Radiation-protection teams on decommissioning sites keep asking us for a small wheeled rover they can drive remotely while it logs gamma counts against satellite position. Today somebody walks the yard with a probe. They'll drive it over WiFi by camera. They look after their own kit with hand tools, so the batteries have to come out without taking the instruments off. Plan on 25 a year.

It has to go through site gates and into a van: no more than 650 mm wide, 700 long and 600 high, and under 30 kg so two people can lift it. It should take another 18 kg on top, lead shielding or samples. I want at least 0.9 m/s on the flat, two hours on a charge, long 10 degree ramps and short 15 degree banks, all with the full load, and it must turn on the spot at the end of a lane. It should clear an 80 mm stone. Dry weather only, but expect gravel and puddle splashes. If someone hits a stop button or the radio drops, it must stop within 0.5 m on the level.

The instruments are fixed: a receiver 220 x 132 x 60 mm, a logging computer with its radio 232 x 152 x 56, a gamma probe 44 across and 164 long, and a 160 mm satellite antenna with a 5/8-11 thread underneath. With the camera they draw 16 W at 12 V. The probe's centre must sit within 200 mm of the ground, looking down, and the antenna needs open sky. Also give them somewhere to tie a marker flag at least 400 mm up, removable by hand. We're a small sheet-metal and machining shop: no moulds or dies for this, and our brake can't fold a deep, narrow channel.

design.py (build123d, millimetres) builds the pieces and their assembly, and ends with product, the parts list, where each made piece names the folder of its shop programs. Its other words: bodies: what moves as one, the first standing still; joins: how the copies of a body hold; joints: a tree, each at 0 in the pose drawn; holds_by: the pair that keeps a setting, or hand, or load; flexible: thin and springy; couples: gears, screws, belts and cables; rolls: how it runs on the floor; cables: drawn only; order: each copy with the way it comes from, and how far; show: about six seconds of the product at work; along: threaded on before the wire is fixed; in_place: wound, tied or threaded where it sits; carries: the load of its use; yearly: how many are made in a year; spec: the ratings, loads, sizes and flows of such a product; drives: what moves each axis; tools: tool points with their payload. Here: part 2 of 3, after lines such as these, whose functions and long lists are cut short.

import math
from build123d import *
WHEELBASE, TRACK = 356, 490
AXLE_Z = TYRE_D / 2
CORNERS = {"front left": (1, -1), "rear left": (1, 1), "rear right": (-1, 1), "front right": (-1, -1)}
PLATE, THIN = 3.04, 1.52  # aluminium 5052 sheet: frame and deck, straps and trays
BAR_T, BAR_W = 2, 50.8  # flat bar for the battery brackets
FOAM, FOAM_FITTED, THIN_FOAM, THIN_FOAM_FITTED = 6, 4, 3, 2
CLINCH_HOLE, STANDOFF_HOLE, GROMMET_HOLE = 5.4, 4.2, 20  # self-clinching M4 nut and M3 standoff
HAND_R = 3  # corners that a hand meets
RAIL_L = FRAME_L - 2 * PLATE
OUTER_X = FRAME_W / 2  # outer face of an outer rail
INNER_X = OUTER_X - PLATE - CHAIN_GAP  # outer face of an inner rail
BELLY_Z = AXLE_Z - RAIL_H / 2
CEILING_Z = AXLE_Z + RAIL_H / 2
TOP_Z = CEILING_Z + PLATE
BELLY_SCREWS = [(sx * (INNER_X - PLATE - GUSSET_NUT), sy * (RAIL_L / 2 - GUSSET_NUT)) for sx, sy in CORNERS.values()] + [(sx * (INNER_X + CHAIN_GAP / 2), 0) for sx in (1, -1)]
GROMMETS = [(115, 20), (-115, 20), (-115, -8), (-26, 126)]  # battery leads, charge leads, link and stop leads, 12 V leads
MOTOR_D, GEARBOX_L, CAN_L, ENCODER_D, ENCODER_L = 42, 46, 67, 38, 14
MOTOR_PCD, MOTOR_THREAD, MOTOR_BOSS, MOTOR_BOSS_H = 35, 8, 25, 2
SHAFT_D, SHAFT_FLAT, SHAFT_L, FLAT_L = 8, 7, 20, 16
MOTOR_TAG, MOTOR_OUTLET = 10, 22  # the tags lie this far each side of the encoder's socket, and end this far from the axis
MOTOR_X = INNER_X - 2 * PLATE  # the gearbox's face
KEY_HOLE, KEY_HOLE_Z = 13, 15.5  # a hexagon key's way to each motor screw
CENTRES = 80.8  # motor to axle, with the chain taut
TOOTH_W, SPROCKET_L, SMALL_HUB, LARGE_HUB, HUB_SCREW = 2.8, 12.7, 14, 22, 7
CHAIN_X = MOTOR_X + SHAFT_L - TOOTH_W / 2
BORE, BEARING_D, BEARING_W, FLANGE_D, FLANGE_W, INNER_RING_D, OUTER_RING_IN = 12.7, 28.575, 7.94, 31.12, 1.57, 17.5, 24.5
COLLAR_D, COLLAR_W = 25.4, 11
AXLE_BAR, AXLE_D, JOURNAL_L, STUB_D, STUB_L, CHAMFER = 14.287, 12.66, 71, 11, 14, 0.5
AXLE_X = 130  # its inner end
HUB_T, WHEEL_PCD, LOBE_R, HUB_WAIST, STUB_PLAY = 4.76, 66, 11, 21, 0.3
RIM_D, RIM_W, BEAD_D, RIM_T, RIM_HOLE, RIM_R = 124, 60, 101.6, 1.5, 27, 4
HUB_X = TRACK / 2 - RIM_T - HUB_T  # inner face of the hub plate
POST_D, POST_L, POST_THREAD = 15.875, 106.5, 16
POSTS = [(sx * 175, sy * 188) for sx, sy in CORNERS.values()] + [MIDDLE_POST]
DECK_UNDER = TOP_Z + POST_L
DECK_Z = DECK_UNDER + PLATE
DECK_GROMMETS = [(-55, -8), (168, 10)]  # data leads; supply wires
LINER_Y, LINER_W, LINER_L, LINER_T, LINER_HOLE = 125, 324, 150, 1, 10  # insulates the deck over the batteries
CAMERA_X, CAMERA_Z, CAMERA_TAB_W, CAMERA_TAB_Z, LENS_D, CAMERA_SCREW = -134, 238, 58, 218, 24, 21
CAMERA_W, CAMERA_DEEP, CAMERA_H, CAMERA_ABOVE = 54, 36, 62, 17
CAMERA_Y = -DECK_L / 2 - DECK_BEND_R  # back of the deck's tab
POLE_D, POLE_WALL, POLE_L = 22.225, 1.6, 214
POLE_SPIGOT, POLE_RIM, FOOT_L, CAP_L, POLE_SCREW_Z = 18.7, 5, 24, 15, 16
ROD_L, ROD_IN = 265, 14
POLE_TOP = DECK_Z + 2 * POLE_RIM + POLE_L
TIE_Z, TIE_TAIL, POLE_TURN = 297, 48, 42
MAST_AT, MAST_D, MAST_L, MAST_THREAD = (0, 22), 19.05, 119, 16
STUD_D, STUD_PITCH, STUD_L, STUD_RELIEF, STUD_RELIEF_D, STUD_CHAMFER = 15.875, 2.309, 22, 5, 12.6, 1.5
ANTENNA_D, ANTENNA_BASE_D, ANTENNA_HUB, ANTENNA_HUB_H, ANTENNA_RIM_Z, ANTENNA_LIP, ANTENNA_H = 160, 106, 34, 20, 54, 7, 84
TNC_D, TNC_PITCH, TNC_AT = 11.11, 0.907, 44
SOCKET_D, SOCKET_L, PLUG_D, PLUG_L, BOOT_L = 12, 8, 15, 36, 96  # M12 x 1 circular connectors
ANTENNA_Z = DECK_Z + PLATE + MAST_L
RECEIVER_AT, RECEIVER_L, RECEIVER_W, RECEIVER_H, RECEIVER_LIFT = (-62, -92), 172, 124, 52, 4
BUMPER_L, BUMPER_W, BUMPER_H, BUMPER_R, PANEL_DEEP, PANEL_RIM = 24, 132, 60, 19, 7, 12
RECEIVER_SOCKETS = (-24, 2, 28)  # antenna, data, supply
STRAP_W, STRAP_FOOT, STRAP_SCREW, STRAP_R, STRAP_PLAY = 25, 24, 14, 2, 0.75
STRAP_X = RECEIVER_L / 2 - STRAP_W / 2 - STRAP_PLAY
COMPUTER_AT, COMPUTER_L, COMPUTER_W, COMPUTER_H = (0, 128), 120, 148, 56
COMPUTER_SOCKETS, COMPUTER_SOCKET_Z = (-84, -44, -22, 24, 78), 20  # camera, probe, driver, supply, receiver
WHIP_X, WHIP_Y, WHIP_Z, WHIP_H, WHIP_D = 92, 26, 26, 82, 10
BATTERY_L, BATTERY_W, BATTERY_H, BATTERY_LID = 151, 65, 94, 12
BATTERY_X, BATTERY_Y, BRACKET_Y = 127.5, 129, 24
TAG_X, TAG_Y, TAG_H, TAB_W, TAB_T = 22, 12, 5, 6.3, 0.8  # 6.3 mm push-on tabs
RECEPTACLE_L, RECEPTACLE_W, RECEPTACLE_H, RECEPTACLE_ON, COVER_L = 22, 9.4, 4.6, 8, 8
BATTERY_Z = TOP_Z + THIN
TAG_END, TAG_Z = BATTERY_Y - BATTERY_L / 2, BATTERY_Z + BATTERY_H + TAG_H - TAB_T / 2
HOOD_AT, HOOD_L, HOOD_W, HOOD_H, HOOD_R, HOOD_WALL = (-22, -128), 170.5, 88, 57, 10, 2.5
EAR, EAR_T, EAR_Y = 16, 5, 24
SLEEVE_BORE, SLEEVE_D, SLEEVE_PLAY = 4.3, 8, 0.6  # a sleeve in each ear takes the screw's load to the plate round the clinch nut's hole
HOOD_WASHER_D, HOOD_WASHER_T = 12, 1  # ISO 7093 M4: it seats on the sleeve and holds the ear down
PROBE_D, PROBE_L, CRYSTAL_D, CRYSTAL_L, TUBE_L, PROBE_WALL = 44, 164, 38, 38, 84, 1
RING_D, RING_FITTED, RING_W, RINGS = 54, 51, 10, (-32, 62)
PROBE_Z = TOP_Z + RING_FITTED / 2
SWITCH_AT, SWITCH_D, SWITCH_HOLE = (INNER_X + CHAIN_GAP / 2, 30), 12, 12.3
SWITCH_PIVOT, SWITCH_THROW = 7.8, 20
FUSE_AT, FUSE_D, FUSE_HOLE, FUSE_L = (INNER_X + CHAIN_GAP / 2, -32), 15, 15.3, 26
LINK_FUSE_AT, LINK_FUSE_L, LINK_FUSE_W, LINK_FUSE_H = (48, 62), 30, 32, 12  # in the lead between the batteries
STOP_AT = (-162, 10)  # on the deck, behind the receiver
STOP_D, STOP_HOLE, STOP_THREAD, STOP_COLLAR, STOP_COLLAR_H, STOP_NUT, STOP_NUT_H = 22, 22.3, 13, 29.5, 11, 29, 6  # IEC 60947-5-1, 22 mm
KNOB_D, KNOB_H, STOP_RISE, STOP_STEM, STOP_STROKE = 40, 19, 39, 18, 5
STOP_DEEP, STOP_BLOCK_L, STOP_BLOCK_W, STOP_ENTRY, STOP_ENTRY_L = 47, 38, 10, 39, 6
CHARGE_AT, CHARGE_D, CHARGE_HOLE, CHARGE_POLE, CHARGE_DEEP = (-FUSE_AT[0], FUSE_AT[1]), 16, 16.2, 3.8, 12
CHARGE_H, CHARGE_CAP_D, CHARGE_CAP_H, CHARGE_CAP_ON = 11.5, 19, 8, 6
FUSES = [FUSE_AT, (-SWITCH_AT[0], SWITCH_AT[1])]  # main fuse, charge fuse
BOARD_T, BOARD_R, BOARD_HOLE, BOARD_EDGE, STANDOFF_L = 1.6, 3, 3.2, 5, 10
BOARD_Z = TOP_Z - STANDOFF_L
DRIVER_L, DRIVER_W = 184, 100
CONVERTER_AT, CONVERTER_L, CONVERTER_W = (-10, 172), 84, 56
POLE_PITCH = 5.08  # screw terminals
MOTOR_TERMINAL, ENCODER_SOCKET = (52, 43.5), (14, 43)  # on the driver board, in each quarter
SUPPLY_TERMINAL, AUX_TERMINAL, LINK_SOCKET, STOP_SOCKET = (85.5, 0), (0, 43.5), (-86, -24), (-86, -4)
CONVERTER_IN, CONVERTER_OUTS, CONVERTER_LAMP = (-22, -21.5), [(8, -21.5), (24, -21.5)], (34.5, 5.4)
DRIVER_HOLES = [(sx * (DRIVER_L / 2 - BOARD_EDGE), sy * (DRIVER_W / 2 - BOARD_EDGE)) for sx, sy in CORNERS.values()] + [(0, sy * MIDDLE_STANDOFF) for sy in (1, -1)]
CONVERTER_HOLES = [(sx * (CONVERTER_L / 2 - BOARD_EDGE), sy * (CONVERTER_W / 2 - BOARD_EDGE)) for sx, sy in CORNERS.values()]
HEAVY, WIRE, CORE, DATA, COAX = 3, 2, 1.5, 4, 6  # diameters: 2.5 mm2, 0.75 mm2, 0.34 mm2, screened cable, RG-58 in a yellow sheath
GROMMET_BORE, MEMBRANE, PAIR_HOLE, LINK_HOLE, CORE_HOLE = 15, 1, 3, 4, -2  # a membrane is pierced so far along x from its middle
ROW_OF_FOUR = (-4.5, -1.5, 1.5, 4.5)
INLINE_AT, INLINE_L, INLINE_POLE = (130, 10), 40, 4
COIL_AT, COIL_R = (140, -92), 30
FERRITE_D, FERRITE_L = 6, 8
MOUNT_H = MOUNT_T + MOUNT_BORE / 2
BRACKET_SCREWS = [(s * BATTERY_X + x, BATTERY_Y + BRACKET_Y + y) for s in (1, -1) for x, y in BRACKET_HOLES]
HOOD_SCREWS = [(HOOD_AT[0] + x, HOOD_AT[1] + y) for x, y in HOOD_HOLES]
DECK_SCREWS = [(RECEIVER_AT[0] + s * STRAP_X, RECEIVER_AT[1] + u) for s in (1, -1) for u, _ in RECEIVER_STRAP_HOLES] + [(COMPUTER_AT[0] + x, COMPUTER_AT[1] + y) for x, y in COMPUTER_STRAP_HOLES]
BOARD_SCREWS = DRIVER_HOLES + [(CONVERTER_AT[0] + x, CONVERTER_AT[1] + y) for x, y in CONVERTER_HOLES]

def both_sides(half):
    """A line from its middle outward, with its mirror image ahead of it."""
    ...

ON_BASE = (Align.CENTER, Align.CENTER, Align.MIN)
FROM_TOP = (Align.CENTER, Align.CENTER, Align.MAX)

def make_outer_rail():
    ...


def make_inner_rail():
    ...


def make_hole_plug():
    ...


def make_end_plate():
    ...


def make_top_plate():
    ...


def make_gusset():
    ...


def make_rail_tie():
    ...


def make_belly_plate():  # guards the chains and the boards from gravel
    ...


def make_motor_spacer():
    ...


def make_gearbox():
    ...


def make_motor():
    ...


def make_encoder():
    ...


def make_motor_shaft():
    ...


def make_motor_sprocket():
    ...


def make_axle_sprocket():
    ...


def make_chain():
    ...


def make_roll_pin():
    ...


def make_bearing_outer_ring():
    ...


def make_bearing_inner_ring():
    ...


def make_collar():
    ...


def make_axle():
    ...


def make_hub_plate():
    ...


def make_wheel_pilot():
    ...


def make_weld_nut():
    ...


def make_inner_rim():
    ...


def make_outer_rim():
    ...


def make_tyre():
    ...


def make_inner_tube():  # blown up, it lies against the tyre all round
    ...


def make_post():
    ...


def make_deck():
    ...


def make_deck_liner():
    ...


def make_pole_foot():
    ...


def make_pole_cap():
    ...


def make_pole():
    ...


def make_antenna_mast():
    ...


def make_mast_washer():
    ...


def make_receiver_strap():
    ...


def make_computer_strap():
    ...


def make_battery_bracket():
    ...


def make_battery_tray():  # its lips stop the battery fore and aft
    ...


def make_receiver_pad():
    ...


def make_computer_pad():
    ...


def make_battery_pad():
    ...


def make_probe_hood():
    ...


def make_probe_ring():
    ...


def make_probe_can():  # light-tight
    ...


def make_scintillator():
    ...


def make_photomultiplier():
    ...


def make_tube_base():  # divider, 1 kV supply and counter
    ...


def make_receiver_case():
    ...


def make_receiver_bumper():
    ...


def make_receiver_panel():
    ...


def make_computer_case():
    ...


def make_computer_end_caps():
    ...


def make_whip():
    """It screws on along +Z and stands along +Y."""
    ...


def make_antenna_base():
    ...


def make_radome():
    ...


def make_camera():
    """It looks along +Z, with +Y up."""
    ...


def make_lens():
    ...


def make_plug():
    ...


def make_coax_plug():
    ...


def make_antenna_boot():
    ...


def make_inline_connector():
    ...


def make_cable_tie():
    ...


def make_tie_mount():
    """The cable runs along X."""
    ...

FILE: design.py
# ---------------------------------------------------------------- supply

def make_battery():
    with BuildPart() as battery:
        with BuildSketch():
            RectangleRounded(BATTERY_W, BATTERY_L, HAND_R)
        extrude(amount=BATTERY_H)
        fillet(battery.edges().group_by(Axis.Z)[0] + battery.edges().group_by(Axis.Z)[-1], STRAP_R)
        with BuildSketch(Plane.XY.offset(BATTERY_H - BATTERY_LID)):
            Rectangle(2 * BATTERY_W, 2 * BATTERY_L)
            RectangleRounded(BATTERY_W - 1, BATTERY_L - 1, HAND_R, mode=Mode.SUBTRACT)
        extrude(amount=0.8, mode=Mode.SUBTRACT)  # the lid's seam
        with Locations(*[(s * TAG_X, TAG_Y - BATTERY_L / 2, BATTERY_H) for s in (1, -1)]):
            Box(TAB_W, 3, TAG_H, align=ON_BASE)
            with Locations((0, 0, TAG_H - TAB_T)):
                Box(TAB_W, TAG_Y, TAB_T, align=(Align.CENTER, Align.MAX, Align.MIN))
    return battery.part


def make_receptacle():
    """The tab comes from +Z and ends at the origin; the battery lies toward +Y."""
    with BuildPart() as sheath:
        with BuildSketch(Plane.XY.offset(RECEPTACLE_ON)):
            RectangleRounded(RECEPTACLE_W, RECEPTACLE_H, 1.5)
        extrude(amount=-RECEPTACLE_L)
        Box(TAB_W, TAB_T, RECEPTACLE_ON, align=ON_BASE, mode=Mode.SUBTRACT)
        with BuildSketch(Plane.XY.offset(RECEPTACLE_ON)):  # the cover over the rest of the terminal
            with Locations((0, TAG_H - TAB_T)):
                RectangleRounded(RECEPTACLE_W, RECEPTACLE_H / 2 + TAG_H - TAB_T, 1.5, align=(Align.CENTER, Align.MAX))
            with Locations((0, -TAB_T)):
                Rectangle(TAB_W + TAB_T, 2 * TAG_H, align=(Align.CENTER, Align.MIN), mode=Mode.SUBTRACT)
        extrude(amount=COVER_L)
        with BuildSketch():
            SlotCenterToCenter(HEAVY, HEAVY)  # room for two leads
        extrude(amount=-RECEPTACLE_L, mode=Mode.SUBTRACT)
    return sheath.part


def make_link_fuse():
    with BuildPart() as holder:
        with Locations((0, -LINK_FUSE_H / 2)):
            Box(LINK_FUSE_L, LINK_FUSE_W, LINK_FUSE_H, align=(Align.CENTER, Align.MIN, Align.MIN))
        fillet(holder.edges().filter_by(Axis.Y), 2)
        with Locations((0, 0, MOUNT_H)):
            Cylinder(HEAVY / 2, LINK_FUSE_L, rotation=(0, 90, 0), mode=Mode.SUBTRACT)
    return holder.part


def make_switch():
    with BuildPart() as switch:
        Box(29, 17.5, 20, align=FROM_TOP)
        Cylinder(SWITCH_D / 2, 12, align=ON_BASE)
        with Locations((0, 0, 12)):
            Hole(4.37, 9)
        with Locations((-9.5, 0, -20), (9.5, 0, -20)):
            Box(TAB_T, TAB_W, 8, align=FROM_TOP)
    return switch.part


def make_switch_lever():
    with BuildPart() as lever:
        with Locations(Rotation(0, -SWITCH_THROW / 2, 0)):
            Sphere(4.3)
            Cone(2, 2.7, 18, align=ON_BASE)
            with Locations((0, 0, 18)):
                Sphere(2.75)
    return lever.part


def make_stop_switch():
    """Its collar seats on the deck, z = 0."""
    with BuildPart() as body:
        Cylinder(STOP_COLLAR / 2, STOP_COLLAR_H, align=ON_BASE)
        fillet(body.edges().group_by(Axis.Z)[-1], 1.2)
        Cylinder(STOP_D / 2, STOP_THREAD, align=FROM_TOP)
        with Locations((0, 0, STOP_COLLAR_H)):
            Hole(STOP_STEM / 2 + 0.15, STOP_STROKE + 1)
    return body.part


def make_stop_knob():
    with BuildPart() as knob:
        with Locations((0, 0, STOP_RISE)):
            Cylinder(KNOB_D / 2, KNOB_H, align=FROM_TOP)
            fillet(knob.edges().group_by(Axis.Z)[-1], KNOB_H / 2)
            Cylinder(STOP_STEM / 2, STOP_RISE - STOP_COLLAR_H + 1, align=FROM_TOP)
    return knob.part


def make_stop_contacts():
    with BuildPart() as block:
        with BuildSketch(Plane.XY.offset(-STOP_THREAD)):
            RectangleRounded(STOP_COLLAR, STOP_COLLAR, 2)  # it clips on the body's end
        extrude(amount=-6)
        with Locations((0, 0, -STOP_THREAD)), GridLocations(0, STOP_BLOCK_W, 1, 2):
            Box(STOP_BLOCK_L, STOP_BLOCK_W - 0.3, STOP_DEEP - STOP_THREAD, align=FROM_TOP)
        with Locations((0, 0, -STOP_ENTRY)), GridLocations(STOP_BLOCK_L, STOP_BLOCK_W, 2, 2):
            Box(2 * STOP_ENTRY_L, 4.5, 4.5, mode=Mode.SUBTRACT)  # screw terminals
    return block.part


def make_charge_socket():
    """Its flange lies under the plate, at z = 0."""
    with BuildPart() as socket:
        Cylinder(CHARGE_D / 2, CHARGE_H, align=ON_BASE)
        Cylinder(CHARGE_D / 2 + 1.5, 2.5, align=FROM_TOP)
        Cylinder(CHARGE_D / 2, 7.5, align=FROM_TOP)
        with GridLocations(2 * CHARGE_POLE, 0, 2, 1):
            Cylinder(HEAVY / 2, CHARGE_DEEP, align=FROM_TOP)  # solder cups
            with Locations((0, 0, CHARGE_H)):
                Hole(1.2, 9)
        with Locations((0, CHARGE_D / 2 - 3, CHARGE_H)):
            Box(2.2, 2.2, 9, align=FROM_TOP, mode=Mode.SUBTRACT)  # key
    return socket.part


def make_charge_cap():
    with BuildPart() as cap:
        Cylinder(CHARGE_CAP_D / 2, CHARGE_CAP_H, align=ON_BASE)
        chamfer(cap.edges().group_by(Axis.Z)[-1], CHAMFER)
        Cylinder(CHARGE_D / 2, CHARGE_CAP_ON, align=ON_BASE, mode=Mode.SUBTRACT)
    return cap.part


def make_fuse_holder():
    with BuildPart() as holder:
        Cylinder(FUSE_D / 2 + 2, 3, align=ON_BASE)
        Cylinder(FUSE_D / 2 - 0.5, 15, align=ON_BASE)  # bayonet cap
        fillet(holder.edges().group_by(Axis.Z)[-1], 1.5)
        Cylinder(FUSE_D / 2, 11, align=FROM_TOP)
        Cylinder(FUSE_D / 2 - 1.5, FUSE_L, align=FROM_TOP)
        with Locations((0, -4, -FUSE_L), (0, 4, -FUSE_L)):
            Box(TAB_W, TAB_T, 7, align=FROM_TOP)
    return holder.part


def board(length, width, holes):
    with BuildPart() as bare:
        with BuildSketch():
            RectangleRounded(length, width, BOARD_R)
        extrude(amount=BOARD_T)
        with Locations(*holes):
            Hole(BOARD_HOLE / 2)
    return bare.part


def make_driver_board():
    return board(DRIVER_L, DRIVER_W, DRIVER_HOLES)


def make_converter_board():
    return board(CONVERTER_L, CONVERTER_W, CONVERTER_HOLES)


def make_grommet():
    with BuildPart() as grommet:
        with Locations((0, 0, 1), (0, 0, -PLATE - 1)):
            Cylinder(GROMMET_HOLE / 2 + 2.5, 2)
        fillet(grommet.edges().filter_by(GeomType.CIRCLE), 0.8)
        Cylinder(GROMMET_HOLE / 2, PLATE, align=FROM_TOP)
        Hole(GROMMET_BORE / 2)
    return grommet.part


def membrane_grommet(*leads):
    """Its skin closes round each lead, given as (x, y, diameter)."""
    with BuildPart() as grommet:
        add(make_grommet())
        Cylinder(GROMMET_BORE / 2, MEMBRANE, align=FROM_TOP)
        for x, y, d in leads:
            with Locations((x, y)):
                Hole(d / 2)
    return grommet.part


def make_battery_grommet():
    return membrane_grommet(*[(s * PAIR_HOLE, 0, HEAVY) for s in (1, -1)])


def make_signal_grommet():
    return membrane_grommet((LINK_HOLE, 0, DATA), *[(CORE_HOLE, y, CORE) for y in ROW_OF_FOUR])


def make_supply_grommet():
    return membrane_grommet(*[(x, 0, WIRE) for x in ROW_OF_FOUR])


# ---------------------------------------------------------------- standard fasteners

def button_screw(d, length):
    """ISO 7380."""
    head, high, key = {3: (5.7, 1.65, 2), 4: (7.6, 2.2, 2.5), 6: (10.5, 3.3, 4)}[d]
    with BuildPart() as screw:
        with BuildSketch(Plane.XZ):
            with BuildLine():
                Polyline((0.29 * head, high), (0, high), (0, -length), (d / 2, -length), (d / 2, 0), (head / 2, 0), (head / 2, 0.15 * high))
                RadiusArc((head / 2, 0.15 * high), (0.29 * head, high), -head / 2)
            make_face()
        revolve(axis=Axis.Z)
        with BuildSketch(Plane.XY.offset(high)):
            RegularPolygon(key / 2, 6, major_radius=False)
        extrude(amount=-0.6 * high, mode=Mode.SUBTRACT)
    return screw.part


def pan_screw(length):
    """ISO 7045, M3."""
    d, head, high = 3, 5.6, 2.4
    with BuildPart() as screw:
        Cylinder(head / 2, high, align=ON_BASE)
        fillet(screw.edges().group_by(Axis.Z)[-1], high / 2)
        Cylinder(d / 2, length, align=FROM_TOP)
        with Locations((0, 0, high)):
            with PolarLocations(0, 2, 0, 180):
                Box(d, d / 4, high / 2, align=FROM_TOP, mode=Mode.SUBTRACT)
    return screw.part


def set_screw(d, length):
    """ISO 4026."""
    with BuildPart() as screw:
        Cylinder(d / 2, length, align=FROM_TOP)
        chamfer(screw.edges().group_by(Axis.Z)[0], 0.12 * d)
        with BuildSketch():
            RegularPolygon(d / 4, 6, major_radius=False)
        extrude(amount=-0.39 * d, mode=Mode.SUBTRACT)
    return screw.part


def cap_screw(length):
    """ISO 4762, M4."""
    d, head, key = 4, 7, 3
    with BuildPart() as screw:
        Cylinder(head / 2, d, align=ON_BASE)
        Cylinder(d / 2, length, align=FROM_TOP)
        with BuildSketch(Plane.XY.offset(d)):
            RegularPolygon(key / 2, 6, major_radius=False)
        extrude(amount=-0.55 * d, mode=Mode.SUBTRACT)
    return screw.part


def hex_screw(length):
    """ISO 4017, M8."""
    d, flats, high = 8, 13, 5.3
    with BuildPart() as screw:
        with BuildSketch():
            RegularPolygon(flats / 2, 6, major_radius=False)
        extrude(amount=high)
        Cylinder(d / 2, length, align=FROM_TOP)
    return screw.part


def nut(d, flats, high, insert=0):
    with BuildPart() as part:
        with BuildSketch():
            RegularPolygon(flats / 2, 6, major_radius=False)
        extrude(amount=high)
        if insert:
            Cylinder(flats / 2 - 0.8, high + insert, align=ON_BASE)
        Hole(d / 2)
    return part.part


def make_wing_nut():
    with BuildPart() as wing:
        Cone(6, 4.8, 7.8, align=ON_BASE)
        with BuildSketch(Plane.XZ) as wings:
            Polygon(*both_sides([(4, 7.8), (10, 15.6), (15, 15.6), (15, 11), (5, 2)])[::-1], align=None)
            fillet(wings.vertices().filter_by(lambda v: v.Y > 10), 2)
        extrude(amount=1.2, both=True)
        Hole(3)
    return wing.part


def sleeve(bore, outside, length):
    with BuildPart() as ring:
        Cylinder(outside / 2, length, align=ON_BASE)
        Hole(bore / 2)
    return ring.part


def make_clinch_nut():
    with BuildPart() as clinch:
        Cylinder(3.95, 2, align=ON_BASE)
        Cylinder(CLINCH_HOLE / 2, 0.9, align=FROM_TOP)
        Hole(2)
    return clinch.part


def make_tie_rod():
    with BuildPart() as rod:
        Cylinder(3, ROD_L, align=FROM_TOP)
    return rod.part


# ---------------------------------------------------------------- places

UP, DOWN, LEFT, RIGHT, BACK, FRONT = (0, 0, 1), (0, 0, -1), (1, 0, 0), (-1, 0, 0), (0, 1, 0), (0, -1, 0)
UNITS = list(CORNERS.values())


def facing(at, way, x=None):
    """A place whose z axis points that way."""
    return Plane(at, x or (BACK if way[0] else LEFT), way).location


def on_axle(unit, x, turn=0):
    """On a wheel's axis, x from the middle: z points outward, and x toward the nearer end before the turn."""
    sx, sy = unit
    return facing((sx * x, sy * WHEELBASE / 2, AXLE_Z), (sx, 0, 0), (0, sy, 0)) * Rotation(0, 0, turn)


def on_motor(unit, x, turn=0):
    return on_axle(unit, x) * Location((-CENTRES, 0, 0), (0, 0, turn))


def upward(unit):
    """The turn that takes a unit's x to the top."""
    return 90 * unit[0] * unit[1]


def radial(z, r, turn=0):
    return Rotation(0, 0, turn) * Location((r, 0, z), (0, 90, 0))


FLIP = Rotation(180, 0, 0)
MOTOR_BOLTS = PolarLocations(MOTOR_PCD / 2, 4).local_locations  # in line with the chain, which leaves all four free
KEY_HOLES = GridLocations(MOTOR_PCD, 0, 2, 1).local_locations + GridLocations(0, 2 * KEY_HOLE_Z, 1, 2).local_locations
WHEEL_BOLTS, RIM_SCREWS = PolarLocations(WHEEL_PCD / 2, 4, 45).local_locations, PolarLocations(WHEEL_PCD / 2, 2).local_locations
SPROCKET_TURN = {u: 54 - upward(u) for u in UNITS}  # teeth in step with the chain, set screws downward
COLLAR_TURN = {u: math.copysign(150, -upward(u)) for u in UNITS}  # set screws downward, clear of the gussets
TAIL_X = MOTOR_X - GEARBOX_L - CAN_L - ENCODER_L
WHEELS = [on_axle(u, TRACK / 2, upward(u)) for u in UNITS]
BEARINGS = [place for u in UNITS for place in (on_axle(u, INNER_X - PLATE) * FLIP, on_axle(u, OUTER_X))]
COLLARS = [on_axle(u, x, COLLAR_TURN[u]) for u in UNITS for x in (INNER_X - PLATE - FLANGE_W - COLLAR_W / 2, OUTER_X + FLANGE_W + COLLAR_W / 2)]
SMALL_SPROCKETS = [on_motor(u, CHAIN_X, SPROCKET_TURN[u]) * FLIP for u in UNITS]
RECEIVER = Location((*RECEIVER_AT, DECK_Z))
PANEL = RECEIVER * Location((RECEIVER_L / 2 + BUMPER_L - PANEL_DEEP, 0, BUMPER_H / 2))
COMPUTER = Location((*COMPUTER_AT, DECK_Z))
ANTENNA = Location((*MAST_AT, ANTENNA_Z))
CAMERA = facing((CAMERA_X, CAMERA_Y, CAMERA_Z), FRONT)
PROBE = facing((HOOD_AT[0] - PROBE_L / 2, HOOD_AT[1], PROBE_Z), LEFT)
POLE = Location((*POSTS[0], DECK_Z))
BATTERIES = [Location((s * BATTERY_X, BATTERY_Y, BATTERY_Z)) for s in (1, -1)]
SWITCH = Location((*SWITCH_AT, CEILING_Z), (0, 0, 90))
STOP = Location((*STOP_AT, DECK_Z))
CONVERTER = Location((*CONVERTER_AT, BOARD_Z), (0, 180, 0))
ALONG_Y = Rotation(0, 0, 90)
COAX_PLUG = PANEL * facing((1, RECEIVER_SOCKETS[0], 0), LEFT)
BOOT = ANTENNA * facing((TNC_AT, 0, ANTENNA_HUB_H), DOWN)
PLUGS = {
    "receiver data": PANEL * facing((1, RECEIVER_SOCKETS[1], 0), LEFT),
    "receiver supply": PANEL * facing((1, RECEIVER_SOCKETS[2], 0), LEFT),
    "camera": CAMERA * facing((CAMERA_W / 2, CAMERA_ABOVE - CAMERA_H + 16, -CAMERA_DEEP / 2), LEFT),
    "probe": PROBE * Location((0, 0, PROBE_L)),
    **{name: COMPUTER * facing((x, -COMPUTER_W / 2 - 2 * (abs(x) > COMPUTER_L / 2), COMPUTER_SOCKET_Z), FRONT) for name, x in zip(("from camera", "from probe", "from driver", "computer supply", "from receiver"), COMPUTER_SOCKETS)},
}
MOUNTS = {
    "battery leads left": Location((45, 40, TOP_Z)),
    "battery leads right": Location((-45, 40, TOP_Z)),
    "link left": Location((LINK_FUSE_AT[0] - LINK_FUSE_L, LINK_FUSE_AT[1], TOP_Z)),
    "link right": Location((-55, LINK_FUSE_AT[1], TOP_Z)),
    "computer supply": Location((5, 0, TOP_Z), (0, 0, -90)),
    "receiver supply": Location((27, 8, TOP_Z), (0, 0, -90)),
    "camera low": Location((40, -190, TOP_Z)),
    "camera high": facing((70, -100, DECK_UNDER), DOWN, RIGHT),
    "probe": facing((70, -60, DECK_UNDER), DOWN, RIGHT),
    "antenna": Location((90, -46, DECK_Z), (0, 0, -40)),
}
MOTOR_TAGS = [[(on_motor(u, TAIL_X) * Location((-MOTOR_OUTLET, y, ENCODER_L / 2))).position for y in (MOTOR_TAG, -MOTOR_TAG)] for u in UNITS]  # plus, minus

if __name__ == "__main__":
    end_plate, outer_rail, inner_rail, gusset, rail_tie, hole_plug = make_end_plate(), make_outer_rail(), make_inner_rail(), make_gusset(), make_rail_tie(), make_hole_plug()
    spacer, gearbox, motor, encoder, motor_shaft = make_motor_spacer(), make_gearbox(), make_motor(), make_encoder(), make_motor_shaft()
    motor_sprocket, axle_sprocket, chain, roll_pin = make_motor_sprocket(), make_axle_sprocket(), make_chain(), make_roll_pin()
    outer_ring, inner_ring, collar, axle, hub_plate = make_bearing_outer_ring(), make_bearing_inner_ring(), make_collar(), make_axle(), make_hub_plate()
    tyre, inner_tube, outer_rim, inner_rim = make_tyre(), make_inner_tube(), make_outer_rim(), make_inner_rim()
    wheel_pilot, wheel_bolt, weld_nut, rim_screw, rim_nut = make_wheel_pilot(), hex_screw(16), make_weld_nut(), button_screw(6, 12), nut(6, 10, 5.2, 1.8)
    post, battery, tray, bracket, battery_pad = make_post(), make_battery(), make_battery_tray(), make_battery_bracket(), make_battery_pad()
    receiver_strap, receiver_pad, bumper, whip, m12_plug = make_receiver_strap(), make_receiver_pad(), make_receiver_bumper(), make_whip(), make_plug()
    probe_ring, grommet, clinch_nut, standoff, ferrite = make_probe_ring(), make_grommet(), make_clinch_nut(), sleeve(3, STANDOFF_HOLE, STANDOFF_L), sleeve(WIRE, FERRITE_D, FERRITE_L)
    motor_screw, motor_washer, m3_set, m5_set, m6_set = cap_screw(12), sleeve(4.3, 9, 0.8), set_screw(3, 4), set_screw(5, 5), set_screw(6, 6)
    hood_sleeve, hood_washer, hood_screw = sleeve(SLEEVE_BORE, SLEEVE_D, EAR_T), sleeve(SLEEVE_BORE, HOOD_WASHER_D, HOOD_WASHER_T), button_screw(4, 12)
    m3_screw, m4_short, m4_screw, m6_screw = pan_screw(8), button_screw(4, 8), button_screw(4, 10), button_screw(6, 16)
    mast_washer, receptacle, tie_mount, battery_grommet, fuse_holder, fuse_nut = make_mast_washer(), make_receptacle(), make_tie_mount(), make_battery_grommet(), make_fuse_holder(), nut(FUSE_D, 18, 3)
    assembly = Compound(children=[
        Location((0, 0, CEILING_Z)) * make_top_plate(),  # Top plate-1
        *[facing((0, s * RAIL_L / 2, AXLE_Z), (0, s, 0), (-s, 0, 0)) * end_plate for s in (-1, 1)],  # End plate
        *[facing((s * (OUTER_X - PLATE), 0, AXLE_Z), (s, 0, 0), (0, s, 0)) * outer_rail for s in (1, -1)],  # Outer rail
        *[facing((s * (INNER_X - PLATE), 0, AXLE_Z), (s, 0, 0), (0, s, 0)) * inner_rail for s in (1, -1)],  # Inner rail
        *[Location((sx * (INNER_X - PLATE), sy * RAIL_L / 2, BELLY_Z), (0, 0, 90 + 90 * k)) * gusset for k, (sx, sy) in enumerate(UNITS)],  # Gusset
        *[Location((x, y, BELLY_Z)) * rail_tie for x, y in BELLY_SCREWS[4:]],  # Rail tie
        *[on_motor(u, OUTER_X) * hole * hole_plug for u in UNITS for hole in KEY_HOLES],  # Hole plug
        Location((0, 0, BELLY_Z - THIN)) * make_belly_plate(),  # Belly plate-1
        *[Location((x, y, BELLY_Z + PLATE)) * clinch_nut for x, y in BELLY_SCREWS],  # Clinch nut
        *[facing((x, y, CEILING_Z), DOWN) * clinch_nut for x, y in BRACKET_SCREWS + HOOD_SCREWS],  # Clinch nut
        *[facing((x, y, DECK_UNDER), DOWN) * clinch_nut for x, y in DECK_SCREWS],  # Clinch nut
        *[facing((x, y, BELLY_Z - THIN), DOWN) * m4_short for x, y in BELLY_SCREWS],  # Belly screw with thread lock
        *[on_motor(u, MOTOR_X) * spacer for u in UNITS],  # Motor spacer
        *[on_motor(u, MOTOR_X) * gearbox for u in UNITS],  # Gearbox
        *[on_motor(u, MOTOR_X) * motor for u in UNITS],  # Motor
        *[on_motor(u, TAIL_X) * encoder for u in UNITS],  # Encoder
        *[on_motor(u, MOTOR_X, SPROCKET_TURN[u]) * motor_shaft for u in UNITS],  # Motor shaft
        *[facing(tag, (0, -u[1], 0)) * Location((0, 0, 1)) * ferrite for u, tags in zip(UNITS, MOTOR_TAGS) for tag in tags],  # Ferrite bead
        *[on_motor(u, INNER_X) * hole * motor_washer for u in UNITS for hole in MOTOR_BOLTS],  # Motor washer
        *[on_motor(u, INNER_X + 0.8) * hole * motor_screw for u in UNITS for hole in MOTOR_BOLTS],  # Motor screw with thread lock
        *[place * motor_sprocket for place in SMALL_SPROCKETS],  # Motor sprocket
        *[place * radial(HUB_SCREW, r + 4, turn) * m3_set for place in SMALL_SPROCKETS for r, turn in ((SHAFT_FLAT - SHAFT_D / 2, 0), (SHAFT_D / 2, 90))],  # Motor sprocket set screw with thread lock
        *[on_motor(u, CHAIN_X) * chain for u in UNITS],  # Chain
        *[on_axle(u, CHAIN_X) * axle_sprocket for u in UNITS],  # Axle sprocket
        *[on_axle(u, CHAIN_X) * radial(HUB_SCREW, AXLE_D / 2 + 5, 180) * m5_set for u in UNITS],  # Axle sprocket set screw with thread lock
        *[on_axle(u, CHAIN_X + HUB_SCREW) * Rotation(90, 0, 90) * roll_pin for u in UNITS],  # Roll pin
        *[place * outer_ring for place in BEARINGS],  # Bearing outer ring
        *[place * inner_ring for place in BEARINGS],  # Bearing inner ring
        *[place * collar for place in COLLARS],  # Collar
        *[place * radial(0, AXLE_D / 2 + 6) * m6_set for place in COLLARS],  # Collar set screw with thread lock
        *[on_axle(u, AXLE_X) * axle for u in UNITS],  # Axle
        *[on_axle(u, HUB_X) * hub_plate for u in UNITS],  # Hub plate
        *[on_axle(u, HUB_X) * hole * FLIP * weld_nut for u in UNITS for hole in WHEEL_BOLTS],  # Wheel nut
        *[on_axle(u, HUB_X + HUB_T) * wheel_pilot for u in UNITS],  # Wheel pilot
        *[place * tyre for place in WHEELS],  # Tyre
        *[place * inner_tube for place in WHEELS],  # Inner tube
        *[place * outer_rim for place in WHEELS],  # Outer rim half
        *[place * FLIP * inner_rim for place in WHEELS],  # Inner rim half
        *[on_axle(u, TRACK / 2 + RIM_T) * hole * rim_screw for u in UNITS for hole in RIM_SCREWS],  # Rim screw
        *[on_axle(u, TRACK / 2 - RIM_T) * hole * FLIP * rim_nut for u in UNITS for hole in RIM_SCREWS],  # Rim nut
        *[on_axle(u, TRACK / 2 + RIM_T) * hole * wheel_bolt for u in UNITS for hole in WHEEL_BOLTS],  # Wheel bolt with thread lock
        *[facing((x, y, TOP_Z), DOWN) * standoff for x, y in BOARD_SCREWS],  # Standoff
        Location((0, 0, BOARD_Z)) * FLIP * make_driver_board(),  # Motor driver board-1
        CONVERTER * make_converter_board(),  # Converter board-1
        *[facing((x, y, BOARD_Z - BOARD_T), DOWN) * m3_screw for x, y in BOARD_SCREWS],  # Small screw with thread lock
        *[CAMERA * Location((s * CAMERA_SCREW, 0, PLATE)) * m3_screw for s in (1, -1)],  # Small screw with thread lock
        *[Location((x, y, TOP_Z)) * battery_grommet for x, y in GROMMETS[:2]],  # Battery grommet
        Location((*GROMMETS[2], TOP_Z)) * make_signal_grommet(),  # Signal grommet-1
        Location((*GROMMETS[3], TOP_Z)) * make_supply_grommet(),  # Supply grommet-1
        *[facing((s * INNER_X, 0, AXLE_Z), (s, 0, 0)) * grommet for s in (1, -1)],  # Grommet
        *[Location((x, y, DECK_Z)) * grommet for x, y in DECK_GROMMETS],  # Grommet
        SWITCH * make_switch(),  # Main switch-1
        SWITCH * Location((0, 0, SWITCH_PIVOT)) * make_switch_lever(),  # Switch lever-1
        SWITCH * Location((0, 0, PLATE)) * nut(SWITCH_D, 14, 2.5),  # Switch nut-1
        STOP * make_stop_switch(),  # Stop switch-1
        STOP * make_stop_knob(),  # Stop button-1
        STOP * Location((0, 0, -PLATE - STOP_NUT_H)) * sleeve(STOP_D, STOP_NUT, STOP_NUT_H),  # Stop switch nut-1
        STOP * make_stop_contacts(),  # Stop contacts-1
        Location((*CHARGE_AT, CEILING_Z)) * make_charge_socket(),  # Charge socket-1
        Location((*CHARGE_AT, TOP_Z)) * nut(CHARGE_D, 18, 2),  # Charge socket nut-1
        Location((*CHARGE_AT, CEILING_Z + CHARGE_H - CHARGE_CAP_ON)) * make_charge_cap(),  # Charge socket cap-1
        Location((*FUSES[0], TOP_Z)) * fuse_holder,  # Fuse holder-1
        Location((*FUSES[1], TOP_Z)) * fuse_holder,  # Charge fuse holder-1
        *[facing((x, y, CEILING_Z), DOWN) * fuse_nut for x, y in FUSES],  # Fuse holder nut
        *[place * Location((0, 0, -THIN)) * ALONG_Y * tray for place in BATTERIES],  # Battery tray
        *[place * battery for place in BATTERIES],  # Battery
        *[facing((s * BATTERY_X + x, TAG_END, TAG_Z), BACK) * receptacle for s in (1, -1) for x in (TAG_X, -TAG_X)],  # Battery receptacle
        Location((*LINK_FUSE_AT, TOP_Z)) * make_link_fuse(),  # Link fuse holder-1
        *[place * Location((0, BRACKET_Y, 0)) * bracket for place in BATTERIES],  # Battery bracket
        *[place * Location((0, BRACKET_Y, BATTERY_H + THIN_FOAM_FITTED - THIN_FOAM)) * battery_pad for place in BATTERIES],  # Battery pad
        *[Location((x, y, BATTERY_Z + BAR_T)) * m4_screw for x, y in BRACKET_SCREWS],  # Bracket screw with thread lock
        PROBE * make_probe_can(),  # Probe can-1
        PROBE * make_scintillator(),  # Scintillator-1
        PROBE * make_photomultiplier(),  # Photomultiplier-1
        PROBE * make_tube_base(),  # Tube base-1
        *[PROBE * Location((0, 0, (PROBE_L - RING_W) / 2 + x)) * probe_ring for x in RINGS],  # Probe ring
        Location((*HOOD_AT, TOP_Z)) * make_probe_hood(),  # Probe hood-1
        *[Location((x, y, TOP_Z)) * hood_sleeve for x, y in HOOD_SCREWS],  # Hood sleeve
        *[Location((x, y, TOP_Z + EAR_T)) * hood_washer for x, y in HOOD_SCREWS],  # Hood washer
        *[Location((x, y, TOP_Z + EAR_T + HOOD_WASHER_T)) * hood_screw for x, y in HOOD_SCREWS],  # Hood screw with thread lock
        *[Location((x, y, TOP_Z)) * post for x, y in POSTS],  # Post
        *[facing((x, y, CEILING_Z), DOWN) * m6_screw for x, y in POSTS],  # Post screw with thread lock
        *[Location((x, y, DECK_Z)) * m6_screw for x, y in POSTS[1:]],  # Post screw with thread lock
        Location((0, 0, DECK_UNDER)) * make_deck(),  # Deck-1
        Location((0, LINER_Y, DECK_UNDER - LINER_T)) * make_deck_liner(),  # Deck liner-1
        POLE * Location((0, 0, ROD_L - ROD_IN - PLATE)) * make_tie_rod(),  # Tie rod with thread lock-1
        POLE * make_pole_foot(),  # Pole foot-1
        POLE * Location((0, 0, POLE_RIM)) * make_pole(),  # Pole-1
        POLE * radial(POLE_SCREW_Z, POLE_D / 2) * button_screw(4, 6),  # Pole screw with thread lock-1
        facing((*POSTS[0], POLE_TOP), DOWN) * make_pole_cap(),  # Pole cap-1
        Location((*POSTS[0], POLE_TOP), (0, 0, POLE_TURN)) * make_wing_nut(),  # Wing nut-1
        Location((*POSTS[0], TIE_Z), (0, 0, POLE_TURN + 20)) * make_cable_tie(),  # Cable tie-1
        *[Location((*MAST_AT, z)) * mast_washer for z in (DECK_Z, DECK_UNDER - PLATE)],  # Mast washer
        Location((*MAST_AT, DECK_Z + PLATE)) * make_antenna_mast(),  # Antenna mast-1
        facing((*MAST_AT, DECK_UNDER - PLATE), DOWN) * button_screw(6, 20),  # Mast screw with thread lock-1
        ANTENNA * make_antenna_base(),  # Antenna base-1
        ANTENNA * make_radome(),  # Antenna radome-1
        BOOT * make_antenna_boot(),  # Antenna plug-1
        RECEIVER * make_receiver_case(),  # Receiver case-1
        *[RECEIVER * Rotation(0, 0, turn) * Location((RECEIVER_L / 2, 0, 0)) * bumper for turn in (0, 180)],  # Receiver bumper
        PANEL * make_receiver_panel(),  # Receiver panel-1
        *[RECEIVER * Location((s * STRAP_X, 0, 0)) * ALONG_Y * receiver_strap for s in (1, -1)],  # Receiver strap
        *[RECEIVER * Location((s * STRAP_X, 0, RECEIVER_LIFT + RECEIVER_H + FOAM_FITTED - FOAM)) * ALONG_Y * receiver_pad for s in (1, -1)],  # Receiver pad
        COMPUTER * make_computer_case(),  # Computer case-1
        COMPUTER * make_computer_end_caps(),  # Computer end caps-1
        *[COMPUTER * facing((s * WHIP_X, COMPUTER_W / 2 + 2, WHIP_Z), BACK, RIGHT) * whip for s in (1, -1)],  # Whip antenna
        COMPUTER * make_computer_strap(),  # Computer strap-1
        COMPUTER * Location((0, 0, COMPUTER_H + FOAM_FITTED - FOAM)) * make_computer_pad(),  # Computer pad-1
        *[Location((x, y, DECK_Z + THIN)) * m4_short for x, y in DECK_SCREWS],  # Strap screw with thread lock
        CAMERA * make_camera(),  # Camera-1
        CAMERA * make_lens(),  # Camera lens-1
        COAX_PLUG * make_coax_plug(),  # Coax plug-1
        *[place * m12_plug for place in PLUGS.values()],  # Plug
        Location((*INLINE_AT, DECK_Z)) * make_inline_connector(),  # Inline connector-1
        *[place * tie_mount for place in MOUNTS.values()],  # Tie mount
    ])


# ---------------------------------------------------------------- product

def copies(name, first, last=None):
    return [f"{name}-{n}" for n in range(first, (last or first) + 1)]


def of_unit(k, name, each=1):
    """The copies of a piece that belong to the k-th wheel."""
    return copies(name, k * each + 1, (k + 1) * each)


def of_all(name, each=1, pick=None, units=range(4)):
    return [c for k in units for c in (of_unit(k, name, each) if pick is None else of_unit(k, name, each)[pick:pick + 1])]


def put(names, way=UP, travel=60):
    return {"put": [names] if isinstance(names, str) else names, "from": way, "travel": travel}


def made(folder, material, finish):
    return {"folder": folder, "material": material, "finish": finish}


def bought(name, material, finish, grams, *threads):
    return {"bought": name, "material": material, "finish": finish, "grams": grams, **({"threads": list(threads)} if threads else {})}

def thread(male, d, pitch, start, way, length):
    return {"male": male, "d": d, "pitch": pitch, "from": list(start), "to": list(Vector(start) + Vector(way) * length)}


def lead(d, finish, *corners, bend=4):
    """A cable by the corners of its run, each rounded to so many diameters."""
    corners = [Vector(c) for c in corners]
    runs = [b - a for a, b in zip(corners, corners[1:])]
    wants = [0, *(bend * d * math.tan(math.radians(a.get_angle(b)) / 2) for a, b in zip(runs, runs[1:])), 0]
    fits = [min(1, run.length / max(a + b, 0.001)) for run, a, b in zip(runs, wants, wants[1:])]
    through = [(corners[0], runs[0])]
    for k in range(1, len(runs)):
        back = wants[k] * min(fits[k - 1], fits[k])
        into, out = runs[k - 1].normalized(), runs[k].normalized()
        a, b = corners[k] - into * back, corners[k] + out * back
        near = math.cos(math.radians(into.get_angle(out)) / 2)
        through += [(a, into), ((a + b) / 2 + (corners[k] - (a + b) / 2) * (near / (1 + near)), into + out), (b, out)]
    through.append((corners[-1], runs[-1]))
    through = [p for p, q in zip(through, through[1:]) if (p[0] - q[0]).length > 1] + through[-1:]
    return {"d": d, "finish": finish, "through": [["chassis", [round(v, 2) for v in p], [round(v, 3) for v in way.normalized()]] for p, way in through]}


def tail(place, run, length=PLUG_L, aside=(0, 0, 0)):
    """A plug's contacts, and a point so far beyond its end."""
    return [(place * Location((0, 0, z))).position + Vector(aside) for z in (SOCKET_L, length + run)]


def tied(mount, before, after, aside=0):
    """The ends of a straight run through a tie mount."""
    return [(MOUNTS[mount] * Location((x, aside, MOUNT_H))).position for x in (-before, after)]


ALU_SHEET, ALU_BAR, STEEL, AXLE_STEEL, LINER_RUBBER = "aluminium 5052-H32", "aluminium 6061-T6", "mild steel S235", "structural steel S355", "rubber EPDM"
RED, BLACK, GREY, WHITE, YELLOW = "#b01c28 plastic", "black rubber", "grey plastic", "white plastic", "#f2d018 plastic"
GEARMOTOR = "planetary gear motor 42 mm, 24 V, 122 rpm, 2.4 N m, 49:1 gearbox, encoder"
WHEEL = "pneumatic wheel 4.10/3.50-4 with inner tube and split rim, 254 x 88, 135 kg"
BEARING = "flanged ball bearing FR8-2RS, 12.7 x 28.575 x 7.94"
GAMMA_PROBE = "gamma probe, NaI(Tl) 38 x 38, with photomultiplier and counting base, 12 V 1 W"
GNSS_RECEIVER, GNSS_ANTENNA = "survey GNSS receiver, 12 V 4 W", "survey GNSS antenna, 5/8-11 mount, TNC"
SURVEY_COMPUTER, IP_CAMERA = "rugged logging computer with WiFi radio, 12 V 8 W", "network camera, 12 V 3 W"
TOGGLE = "toggle switch M12, on-off, SPST, 25 A 28 V DC"
EMERGENCY_STOP = "emergency stop switch 22 mm, 40 mm mushroom head, twist release, two normally closed contacts, 10 A"
MEMBRANE_GROMMET = "membrane grommet for a 20 mm hole, 3 mm panel, pierced for its leads"
SIDES, ENDS = ((LEFT, (0, 1)), (RIGHT, (2, 3))), copies("End plate", 1, 2)
MEMBRANES = copies("Battery grommet", 1, 2) + ["Signal grommet-1", "Supply grommet-1"]

TERMINAL_Z, SOCKET_Z = BOARD_Z - BOARD_T - 5, BOARD_Z - BOARD_T - 7  # wire entries of the boards' terminals and sockets
MOUTH, HALF, PAIR = 5, POLE_PITCH / 2, HEAVY / 2
(POWER_X, POWER_Y), (CHARGE_X, CHARGE_Y), (SIGNAL_X, SIGNAL_Y), (TWELVE_X, TWELVE_Y), (RISER_X, RISER_Y), (FEED_X, FEED_Y) = GROMMETS + DECK_GROMMETS
GAP_X, LOW, SUPPLY_X = SWITCH_AT[0], BELLY_Z + 10, SUPPLY_TERMINAL[0] + MOUTH
OUTER_TAG, INNER_TAG, DROP_Y = BATTERY_X + TAG_X, BATTERY_X - TAG_X, TAG_END - RECEPTACLE_L - HEAVY  # battery leads turn down at DROP_Y
SWITCH_TAG_Z, FUSE_TAG_Z, CHARGE_TAG_Z = CEILING_Z - 28, TOP_Z - FUSE_L - 7, CEILING_Z - CHARGE_DEEP
COIL = [(COIL_AT[0] + COIL_R * x, COIL_AT[1] + COIL_R * y, DECK_Z + MOUNT_H + 1.7 * k) for k, (x, y) in enumerate([(1, 1), (1, -1), (-1, -1), (-1, 1)] * 2 + [(1, 1), (1, -1)])]


def motor_lead(unit, tag, s, finish):
    """s is 1 from the motor's plus to pin 1 of its terminal, and -1 from its minus to pin 2."""
    sx, sy = unit
    x, y = sx * MOTOR_TERMINAL[0] - s * sy * HALF, 58 * sy - 2 * s * sx
    return lead(WIRE, finish, tag, (tag.X, y, tag.Z), (x, y, TERMINAL_Z), (x, sy * (MOTOR_TERMINAL[1] + MOUTH), TERMINAL_Z), bend=3)


def stop_lead(pin, hole, end, block):
    """From the driver's socket to one end of one contact block."""
    y, rise = STOP_SOCKET[1] + pin, (SIGNAL_X + CORE_HOLE, SIGNAL_Y + hole)
    turn, z = (STOP_AT[0] + end * (STOP_BLOCK_L / 2 + 8), STOP_AT[1] + block * STOP_BLOCK_W / 2), DECK_Z - STOP_ENTRY
    return lead(CORE, RED, (STOP_SOCKET[0], y, SOCKET_Z), (STOP_SOCKET[0], y, LOW), (*rise, LOW), (*rise, 182 + 10 * end), (*turn, z - 16), (*turn, z), (STOP_AT[0] + end * (STOP_BLOCK_L / 2 - STOP_ENTRY_L), turn[1], z))


def at_converter(terminal, s, run=0):
    """So far ahead of a terminal's mouth: its minus if s is 1, its plus if s is -1."""
    return (CONVERTER * Location((terminal[0] + s * HALF, terminal[1] - MOUTH - run, BOARD_Z - TERMINAL_Z))).position


def from_converter(terminal, s, hole, mount):
    """Up through the top plate, and over the battery leads toward a tie mount."""
    x = TWELVE_X + hole
    return [at_converter(terminal, s), (x, TWELVE_Y, TERMINAL_Z), (x, TWELVE_Y, 171), (MOUNTS[mount].position.X - s * PAIR, 44, 169)]


# Rails
#   24 V: two 12 V 9 Ah batteries in series through a 25 A link fuse; main switch, 20 A fuse, driver J1. 11 A with all motors at rated torque, 24 A for the seconds of a start.
#         The driver reads this rail for the operator's gauge. The charge socket lies across the batteries behind a 5 A fuse, for a 24 V 2 A charger.
#   12 V: converter board, 2.5 A, behind its own fuse, from driver J2. It feeds the computer and the receiver, 1.4 A in all, stays on through a stop, and lets go of flat batteries after 3 s under 20.6 V.
#    5 V: regulator on the driver board, 0.1 A, for its controller and the four encoders.
# Motors: J3 front left, J4 rear left, J5 rear right, J6 front right; each has a bridge of its own that chops at 6 A. All four are wired alike, and the controller reverses the right side.
# Stop button: J12. One contact feeds the four motor relays, the other passes the computer's RUN line to the bridges; either stops the drives. They restart only on a new command.
# With the button pressed, RUN dropped or the main switch off, each relay parts its motor from the bridge and shorts it. That stops the rover, and lets it only creep on a slope; it has no holding brake.
# Encoders: J7 to J10, four cores each. Driver J11: serial link and RUN line from the computer.
# Camera and gamma probe take 12 V and send their data through one lead each to the computer. The receiver has a data lead to it, and the coaxial lead to the antenna.
# A lead of several cores is one cable; the small plugs on boards and encoders, and the receptacles on switch and fuses, are left off; the motor's tags stand on the encoder's cap
# Each M12 plug passes the deck with its grommet taken out of the sheet. Leads are pushed through the membranes before their ends are crimped.
CABLES = [
    # Battery plus, main switch, fuse, driver
    lead(HEAVY, RED, (OUTER_TAG + PAIR, TAG_END, TAG_Z), (OUTER_TAG + PAIR, DROP_Y, TAG_Z), (160, DROP_Y, 212), (160, -46, 224), (150, -46, 198), (POWER_X + PAIR_HOLE, POWER_Y, 198), (POWER_X + PAIR_HOLE, POWER_Y, AXLE_Z),
         (132, 3, AXLE_Z), (159, 3, AXLE_Z), (159, 16, LOW), (GAP_X, SWITCH_AT[1] + 9.5, LOW), (GAP_X, SWITCH_AT[1] + 9.5, SWITCH_TAG_Z)),
    lead(HEAVY, RED, (GAP_X, SWITCH_AT[1] - 9.5, SWITCH_TAG_Z), (GAP_X, SWITCH_AT[1] - 9.5, LOW), (GAP_X, FUSE_AT[1] + 4, LOW), (GAP_X, FUSE_AT[1] + 4, FUSE_TAG_Z)),
    lead(HEAVY, RED, (GAP_X, FUSE_AT[1] - 4, FUSE_TAG_Z), (GAP_X, FUSE_AT[1] - 4, LOW), (159, -15, LOW), (159, -3, AXLE_Z), (130, -3, AXLE_Z), (106, -HALF, TERMINAL_Z), (SUPPLY_X, -HALF, TERMINAL_Z)),
    # Link between the batteries, and battery minus
    lead(HEAVY, BLACK, (INNER_TAG, TAG_END, TAG_Z), (INNER_TAG, DROP_Y, TAG_Z), (INNER_TAG, DROP_Y, 222), (88, LINK_FUSE_AT[1], 196), *tied("link left", -64, 0)[:1], *tied("link right", 0, -33)[1:],
         (-88, LINK_FUSE_AT[1], 196), (-INNER_TAG, DROP_Y, 222), (-INNER_TAG, DROP_Y, TAG_Z), (-INNER_TAG, TAG_END, TAG_Z)),
    lead(HEAVY, BLACK, (PAIR - OUTER_TAG, TAG_END, TAG_Z), (PAIR - OUTER_TAG, DROP_Y, TAG_Z), (PAIR - OUTER_TAG, DROP_Y, 220), *tied("battery leads right", 92, 0, PAIR)[:1], *tied("battery leads left", 0, 25, PAIR)[1:],
         (90, 40, 180), (POWER_X - PAIR_HOLE, POWER_Y, 180), (POWER_X - PAIR_HOLE, POWER_Y, TERMINAL_Z), (102, HALF, TERMINAL_Z), (SUPPLY_X, HALF, TERMINAL_Z)),
    # Charge fuse and socket
    lead(HEAVY, RED, (OUTER_TAG - PAIR, TAG_END, TAG_Z), (OUTER_TAG - PAIR, DROP_Y, TAG_Z), (OUTER_TAG - PAIR, DROP_Y, 220), *tied("battery leads left", -90, 0, -PAIR)[:1], *tied("battery leads right", 35, 0, -PAIR)[:1],
         (-94, 32, 180), (CHARGE_X + PAIR_HOLE, CHARGE_Y, 180), (CHARGE_X + PAIR_HOLE, CHARGE_Y, AXLE_Z - 3), (-132, HALF, AXLE_Z - 3), (-159, HALF, AXLE_Z - 3), (-159, 16, LOW), (-GAP_X, FUSES[1][1] + 4, LOW), (-GAP_X, FUSES[1][1] + 4, FUSE_TAG_Z)),
    lead(HEAVY, RED, (-GAP_X, FUSES[1][1] - 4, FUSE_TAG_Z), (-GAP_X, FUSES[1][1] - 4, LOW), (-GAP_X - CHARGE_POLE, CHARGE_AT[1], LOW), (-GAP_X - CHARGE_POLE, CHARGE_AT[1], CHARGE_TAG_Z)),
    lead(HEAVY, BLACK, (-OUTER_TAG - PAIR, TAG_END, TAG_Z), (-OUTER_TAG - PAIR, DROP_Y, TAG_Z), (-OUTER_TAG - PAIR, DROP_Y, 196), (CHARGE_X - PAIR_HOLE, CHARGE_Y, 180), (CHARGE_X - PAIR_HOLE, CHARGE_Y, AXLE_Z + 6), (-133, -HALF, AXLE_Z + 3),
         (CHARGE_POLE - GAP_X, -HALF, AXLE_Z + 3), (CHARGE_POLE - GAP_X, -15, LOW), (CHARGE_POLE - GAP_X, CHARGE_AT[1], LOW), (CHARGE_POLE - GAP_X, CHARGE_AT[1], CHARGE_TAG_Z)),
    # Stop button
    *[stop_lead(pin, hole, end, block) for pin, hole, end, block in zip((-5, -2.5, 2.5, 5), ROW_OF_FOUR, (-1, 1, 1, -1), (-1, -1, 1, 1))],
    # Motors and encoders
    *[motor_lead(unit, tag, s, finish) for unit, tags in zip(UNITS, MOTOR_TAGS) for tag, s, finish in zip(tags, (1, -1), (RED, BLACK))],
    *[lead(HEAVY, GREY, (x, y, AXLE_Z), (x, sy * 66, AXLE_Z), (sx * ENCODER_SOCKET[0], sy * 56, AXLE_Z - 3), (sx * ENCODER_SOCKET[0], sy * ENCODER_SOCKET[1], AXLE_Z - 3), (sx * ENCODER_SOCKET[0], sy * ENCODER_SOCKET[1], SOCKET_Z))
      for (sx, sy), ((x, y, _), _) in zip(UNITS, MOTOR_TAGS)],
    # Converter: 24 V in between the rear motors, 12 V to computer and receiver
    *[lead(HEAVY, finish, (AUX_TERMINAL[0] - s * HALF, AUX_TERMINAL[1] + MOUTH, TERMINAL_Z), (AUX_TERMINAL[0] - s * HALF, 118 + s, TERMINAL_Z), at_converter(CONVERTER_IN, s, 9 - s), at_converter(CONVERTER_IN, s)) for s, finish in ((1, BLACK), (-1, RED))],
    *[lead(WIRE, finish, *from_converter(CONVERTER_OUTS[1], s, hole, "computer supply"), *tied("computer supply", 18, 30 + s * 2, -s * PAIR), (100, FEED_Y - s * INLINE_POLE, 226), (FEED_X, FEED_Y - s * INLINE_POLE, 240),
           (FEED_X, FEED_Y - s * INLINE_POLE, DECK_Z + 4), (INLINE_AT[0] - 30, INLINE_AT[1] - s * INLINE_POLE, DECK_Z + 4), (80, -12 - s * 1.5, DECK_Z + 12), *tail(PLUGS["computer supply"], 24 + 1.5 * s, aside=(-1.5 * s, 0, 0))[::-1])
      for s, hole, finish in zip((1, -1), ROW_OF_FOUR[:2], (BLACK, RED))],
    *[lead(WIRE, finish, *from_converter(CONVERTER_OUTS[0], s, hole, "receiver supply"), *tied("receiver supply", 14, 20 + s * 2, -s * PAIR), (100, FEED_Y - s * 1.5, 216), (FEED_X + 4, FEED_Y - s * 1.5, 232),
           (FEED_X + 4, FEED_Y - s * 1.5, DECK_Z + 20 - 1.5 * s), (150 + s * 1.5, -34 - s * 1.5, DECK_Z + 14), *tail(PLUGS["receiver supply"], 18, aside=(0, -1.5 * s, 0))[::-1]) for s, hole, finish in zip((1, -1), ROW_OF_FOUR[2:], (BLACK, RED))],
    # Data and antenna
    lead(DATA, GREY, (*LINK_SOCKET, SOCKET_Z), (*LINK_SOCKET, 120), (SIGNAL_X + LINK_HOLE, SIGNAL_Y, 120), (SIGNAL_X + LINK_HOLE, SIGNAL_Y, 205), (RISER_X + 3.5, RISER_Y + 2, 215), (RISER_X + 3.5, RISER_Y + 2, 292), *tail(PLUGS["from driver"], 20)[::-1]),
    lead(DATA, BLACK, *tail(PLUGS["probe"], 28), (124, -70, 200), *tied("probe", 54, 40), (RISER_X - 2.5, -60, 226), (RISER_X - 2.5, RISER_Y + 3, 230), (RISER_X - 2.5, RISER_Y + 3, DECK_Z + COMPUTER_SOCKET_Z), *tail(PLUGS["from probe"], 5)[::-1]),
    lead(DATA, GREY, *tail(PLUGS["camera"], 10), *tied("camera low", 65, 70), (145, -180, 240), *tied("camera high", 60, 50), (RISER_X - 2, RISER_Y - 3, 240), (RISER_X - 2, RISER_Y - 3, 290), *tail(PLUGS["from camera"], 24)[::-1]),
    lead(DATA, WHITE, *tail(PLUGS["receiver data"], 24), (98, -30, 306), *tail(PLUGS["from receiver"], 26)[::-1]),
    lead(COAX, YELLOW, *tail(BOOT, 40, BOOT_L), *tied("antenna", 26, 25), *COIL, *tail(COAX_PLUG, 30)[::-1], bend=5),
]

product = {
    "name": "Radiation sensing skid-steer rover",
    "yearly": 25,
    "pieces": {
        "Top plate": made("top_plate", ALU_SHEET, "aluminium"),
        "End plate": made("end_plate", ALU_SHEET, "aluminium"),
        "Outer rail": made("outer_rail", ALU_SHEET, "aluminium"),
        "Inner rail": made("inner_rail", ALU_SHEET, "aluminium"),
        "Gusset": made("gusset", ALU_SHEET, "aluminium"),
        "Rail tie": made("rail_tie", ALU_SHEET, "aluminium"),
        "Belly plate": made("belly_plate", ALU_SHEET, "aluminium"),
        "Motor spacer": made("motor_spacer", ALU_SHEET, "aluminium"),
        "Axle": made("axle", AXLE_STEEL, "blackened steel"),
        "Hub plate": made("hub_plate", STEEL, "blackened steel"),
        "Wheel pilot": made("wheel_pilot", AXLE_STEEL, "blackened steel"),
        "Post": {**made("post", ALU_BAR, "aluminium"), "threads": [thread(False, 6, 1, (0, 0, 0), UP, POST_THREAD), thread(False, 6, 1, (0, 0, POST_L), DOWN, POST_THREAD)]},
        "Deck": made("deck", ALU_SHEET, "aluminium"),
        "Deck liner": made("deck_liner", LINER_RUBBER, "black rubber"),
        "Pole foot": made("pole_foot", ALU_BAR, "aluminium"),
        "Pole": made("pole", ALU_BAR, "aluminium"),
        "Pole cap": made("pole_cap", ALU_BAR, "aluminium"),
        "Antenna mast": {**made("antenna_mast", ALU_BAR, "aluminium"), "threads": [thread(False, 6, 1, (0, 0, 0), UP, MAST_THREAD), thread(True, STUD_D, STUD_PITCH, (0, 0, MAST_L + STUD_L), DOWN, STUD_L - STUD_RELIEF)]},
        "Mast washer": made("mast_washer", ALU_SHEET, "aluminium"),
        "Battery tray": made("battery_tray", ALU_SHEET, "aluminium"),
        "Battery bracket": made("battery_bracket", ALU_SHEET, "aluminium"),
        "Receiver strap": made("receiver_strap", ALU_SHEET, "aluminium"),
        "Computer strap": made("computer_strap", ALU_SHEET, "aluminium"),
        "Battery pad": made("battery_pad", "foam", "black foam"),
        "Receiver pad": made("receiver_pad", "foam", "black foam"),
        "Computer pad": made("computer_pad", "foam", "black foam"),
        "Probe ring": made("probe_ring", "foam", "black foam"),
        "Probe hood": made("probe_hood", "PA12", "black plastic"),
        "Motor driver board": made("motor_driver_board", "FR4", "green"),
        "Converter board": made("converter_board", "FR4", "black"),
        "Gearbox": bought(GEARMOTOR, "steel", "steel", 330, *[thread(False, 4, 0.7, hole.position, DOWN, MOTOR_THREAD) for hole in MOTOR_BOLTS]),
        "Motor": bought(GEARMOTOR, "zinc steel", "zinc steel", 340),
        "Encoder": bought(GEARMOTOR, "PBT", "black plastic", 12),
        "Motor shaft": bought(GEARMOTOR, "steel C45", "steel", 11),
        "Ferrite bead": bought("ferrite bead 6 x 2 x 8, in heat-shrink sleeve", "ferrite", "black plastic", 1),
        "Motor sprocket": bought("sprocket ANSI 25, 10 teeth, D bore 8 x 7, two set screws", "steel C45", "blackened steel", 13,
                                 *[thread(False, 3, 0.5, Vector(0, 0, HUB_SCREW) + Vector(way) * r, way, SMALL_HUB / 2 - r) for way, r in ((LEFT, SHAFT_FLAT - SHAFT_D / 2), (BACK, SHAFT_D / 2))]),
        "Axle sprocket": bought("sprocket ANSI 25, 15 teeth, bore 12.7, set screw and pin hole", "steel C45", "blackened steel", 31, thread(False, 5, 0.8, (-BORE / 2, 0, HUB_SCREW), RIGHT, (LARGE_HUB - BORE) / 2)),
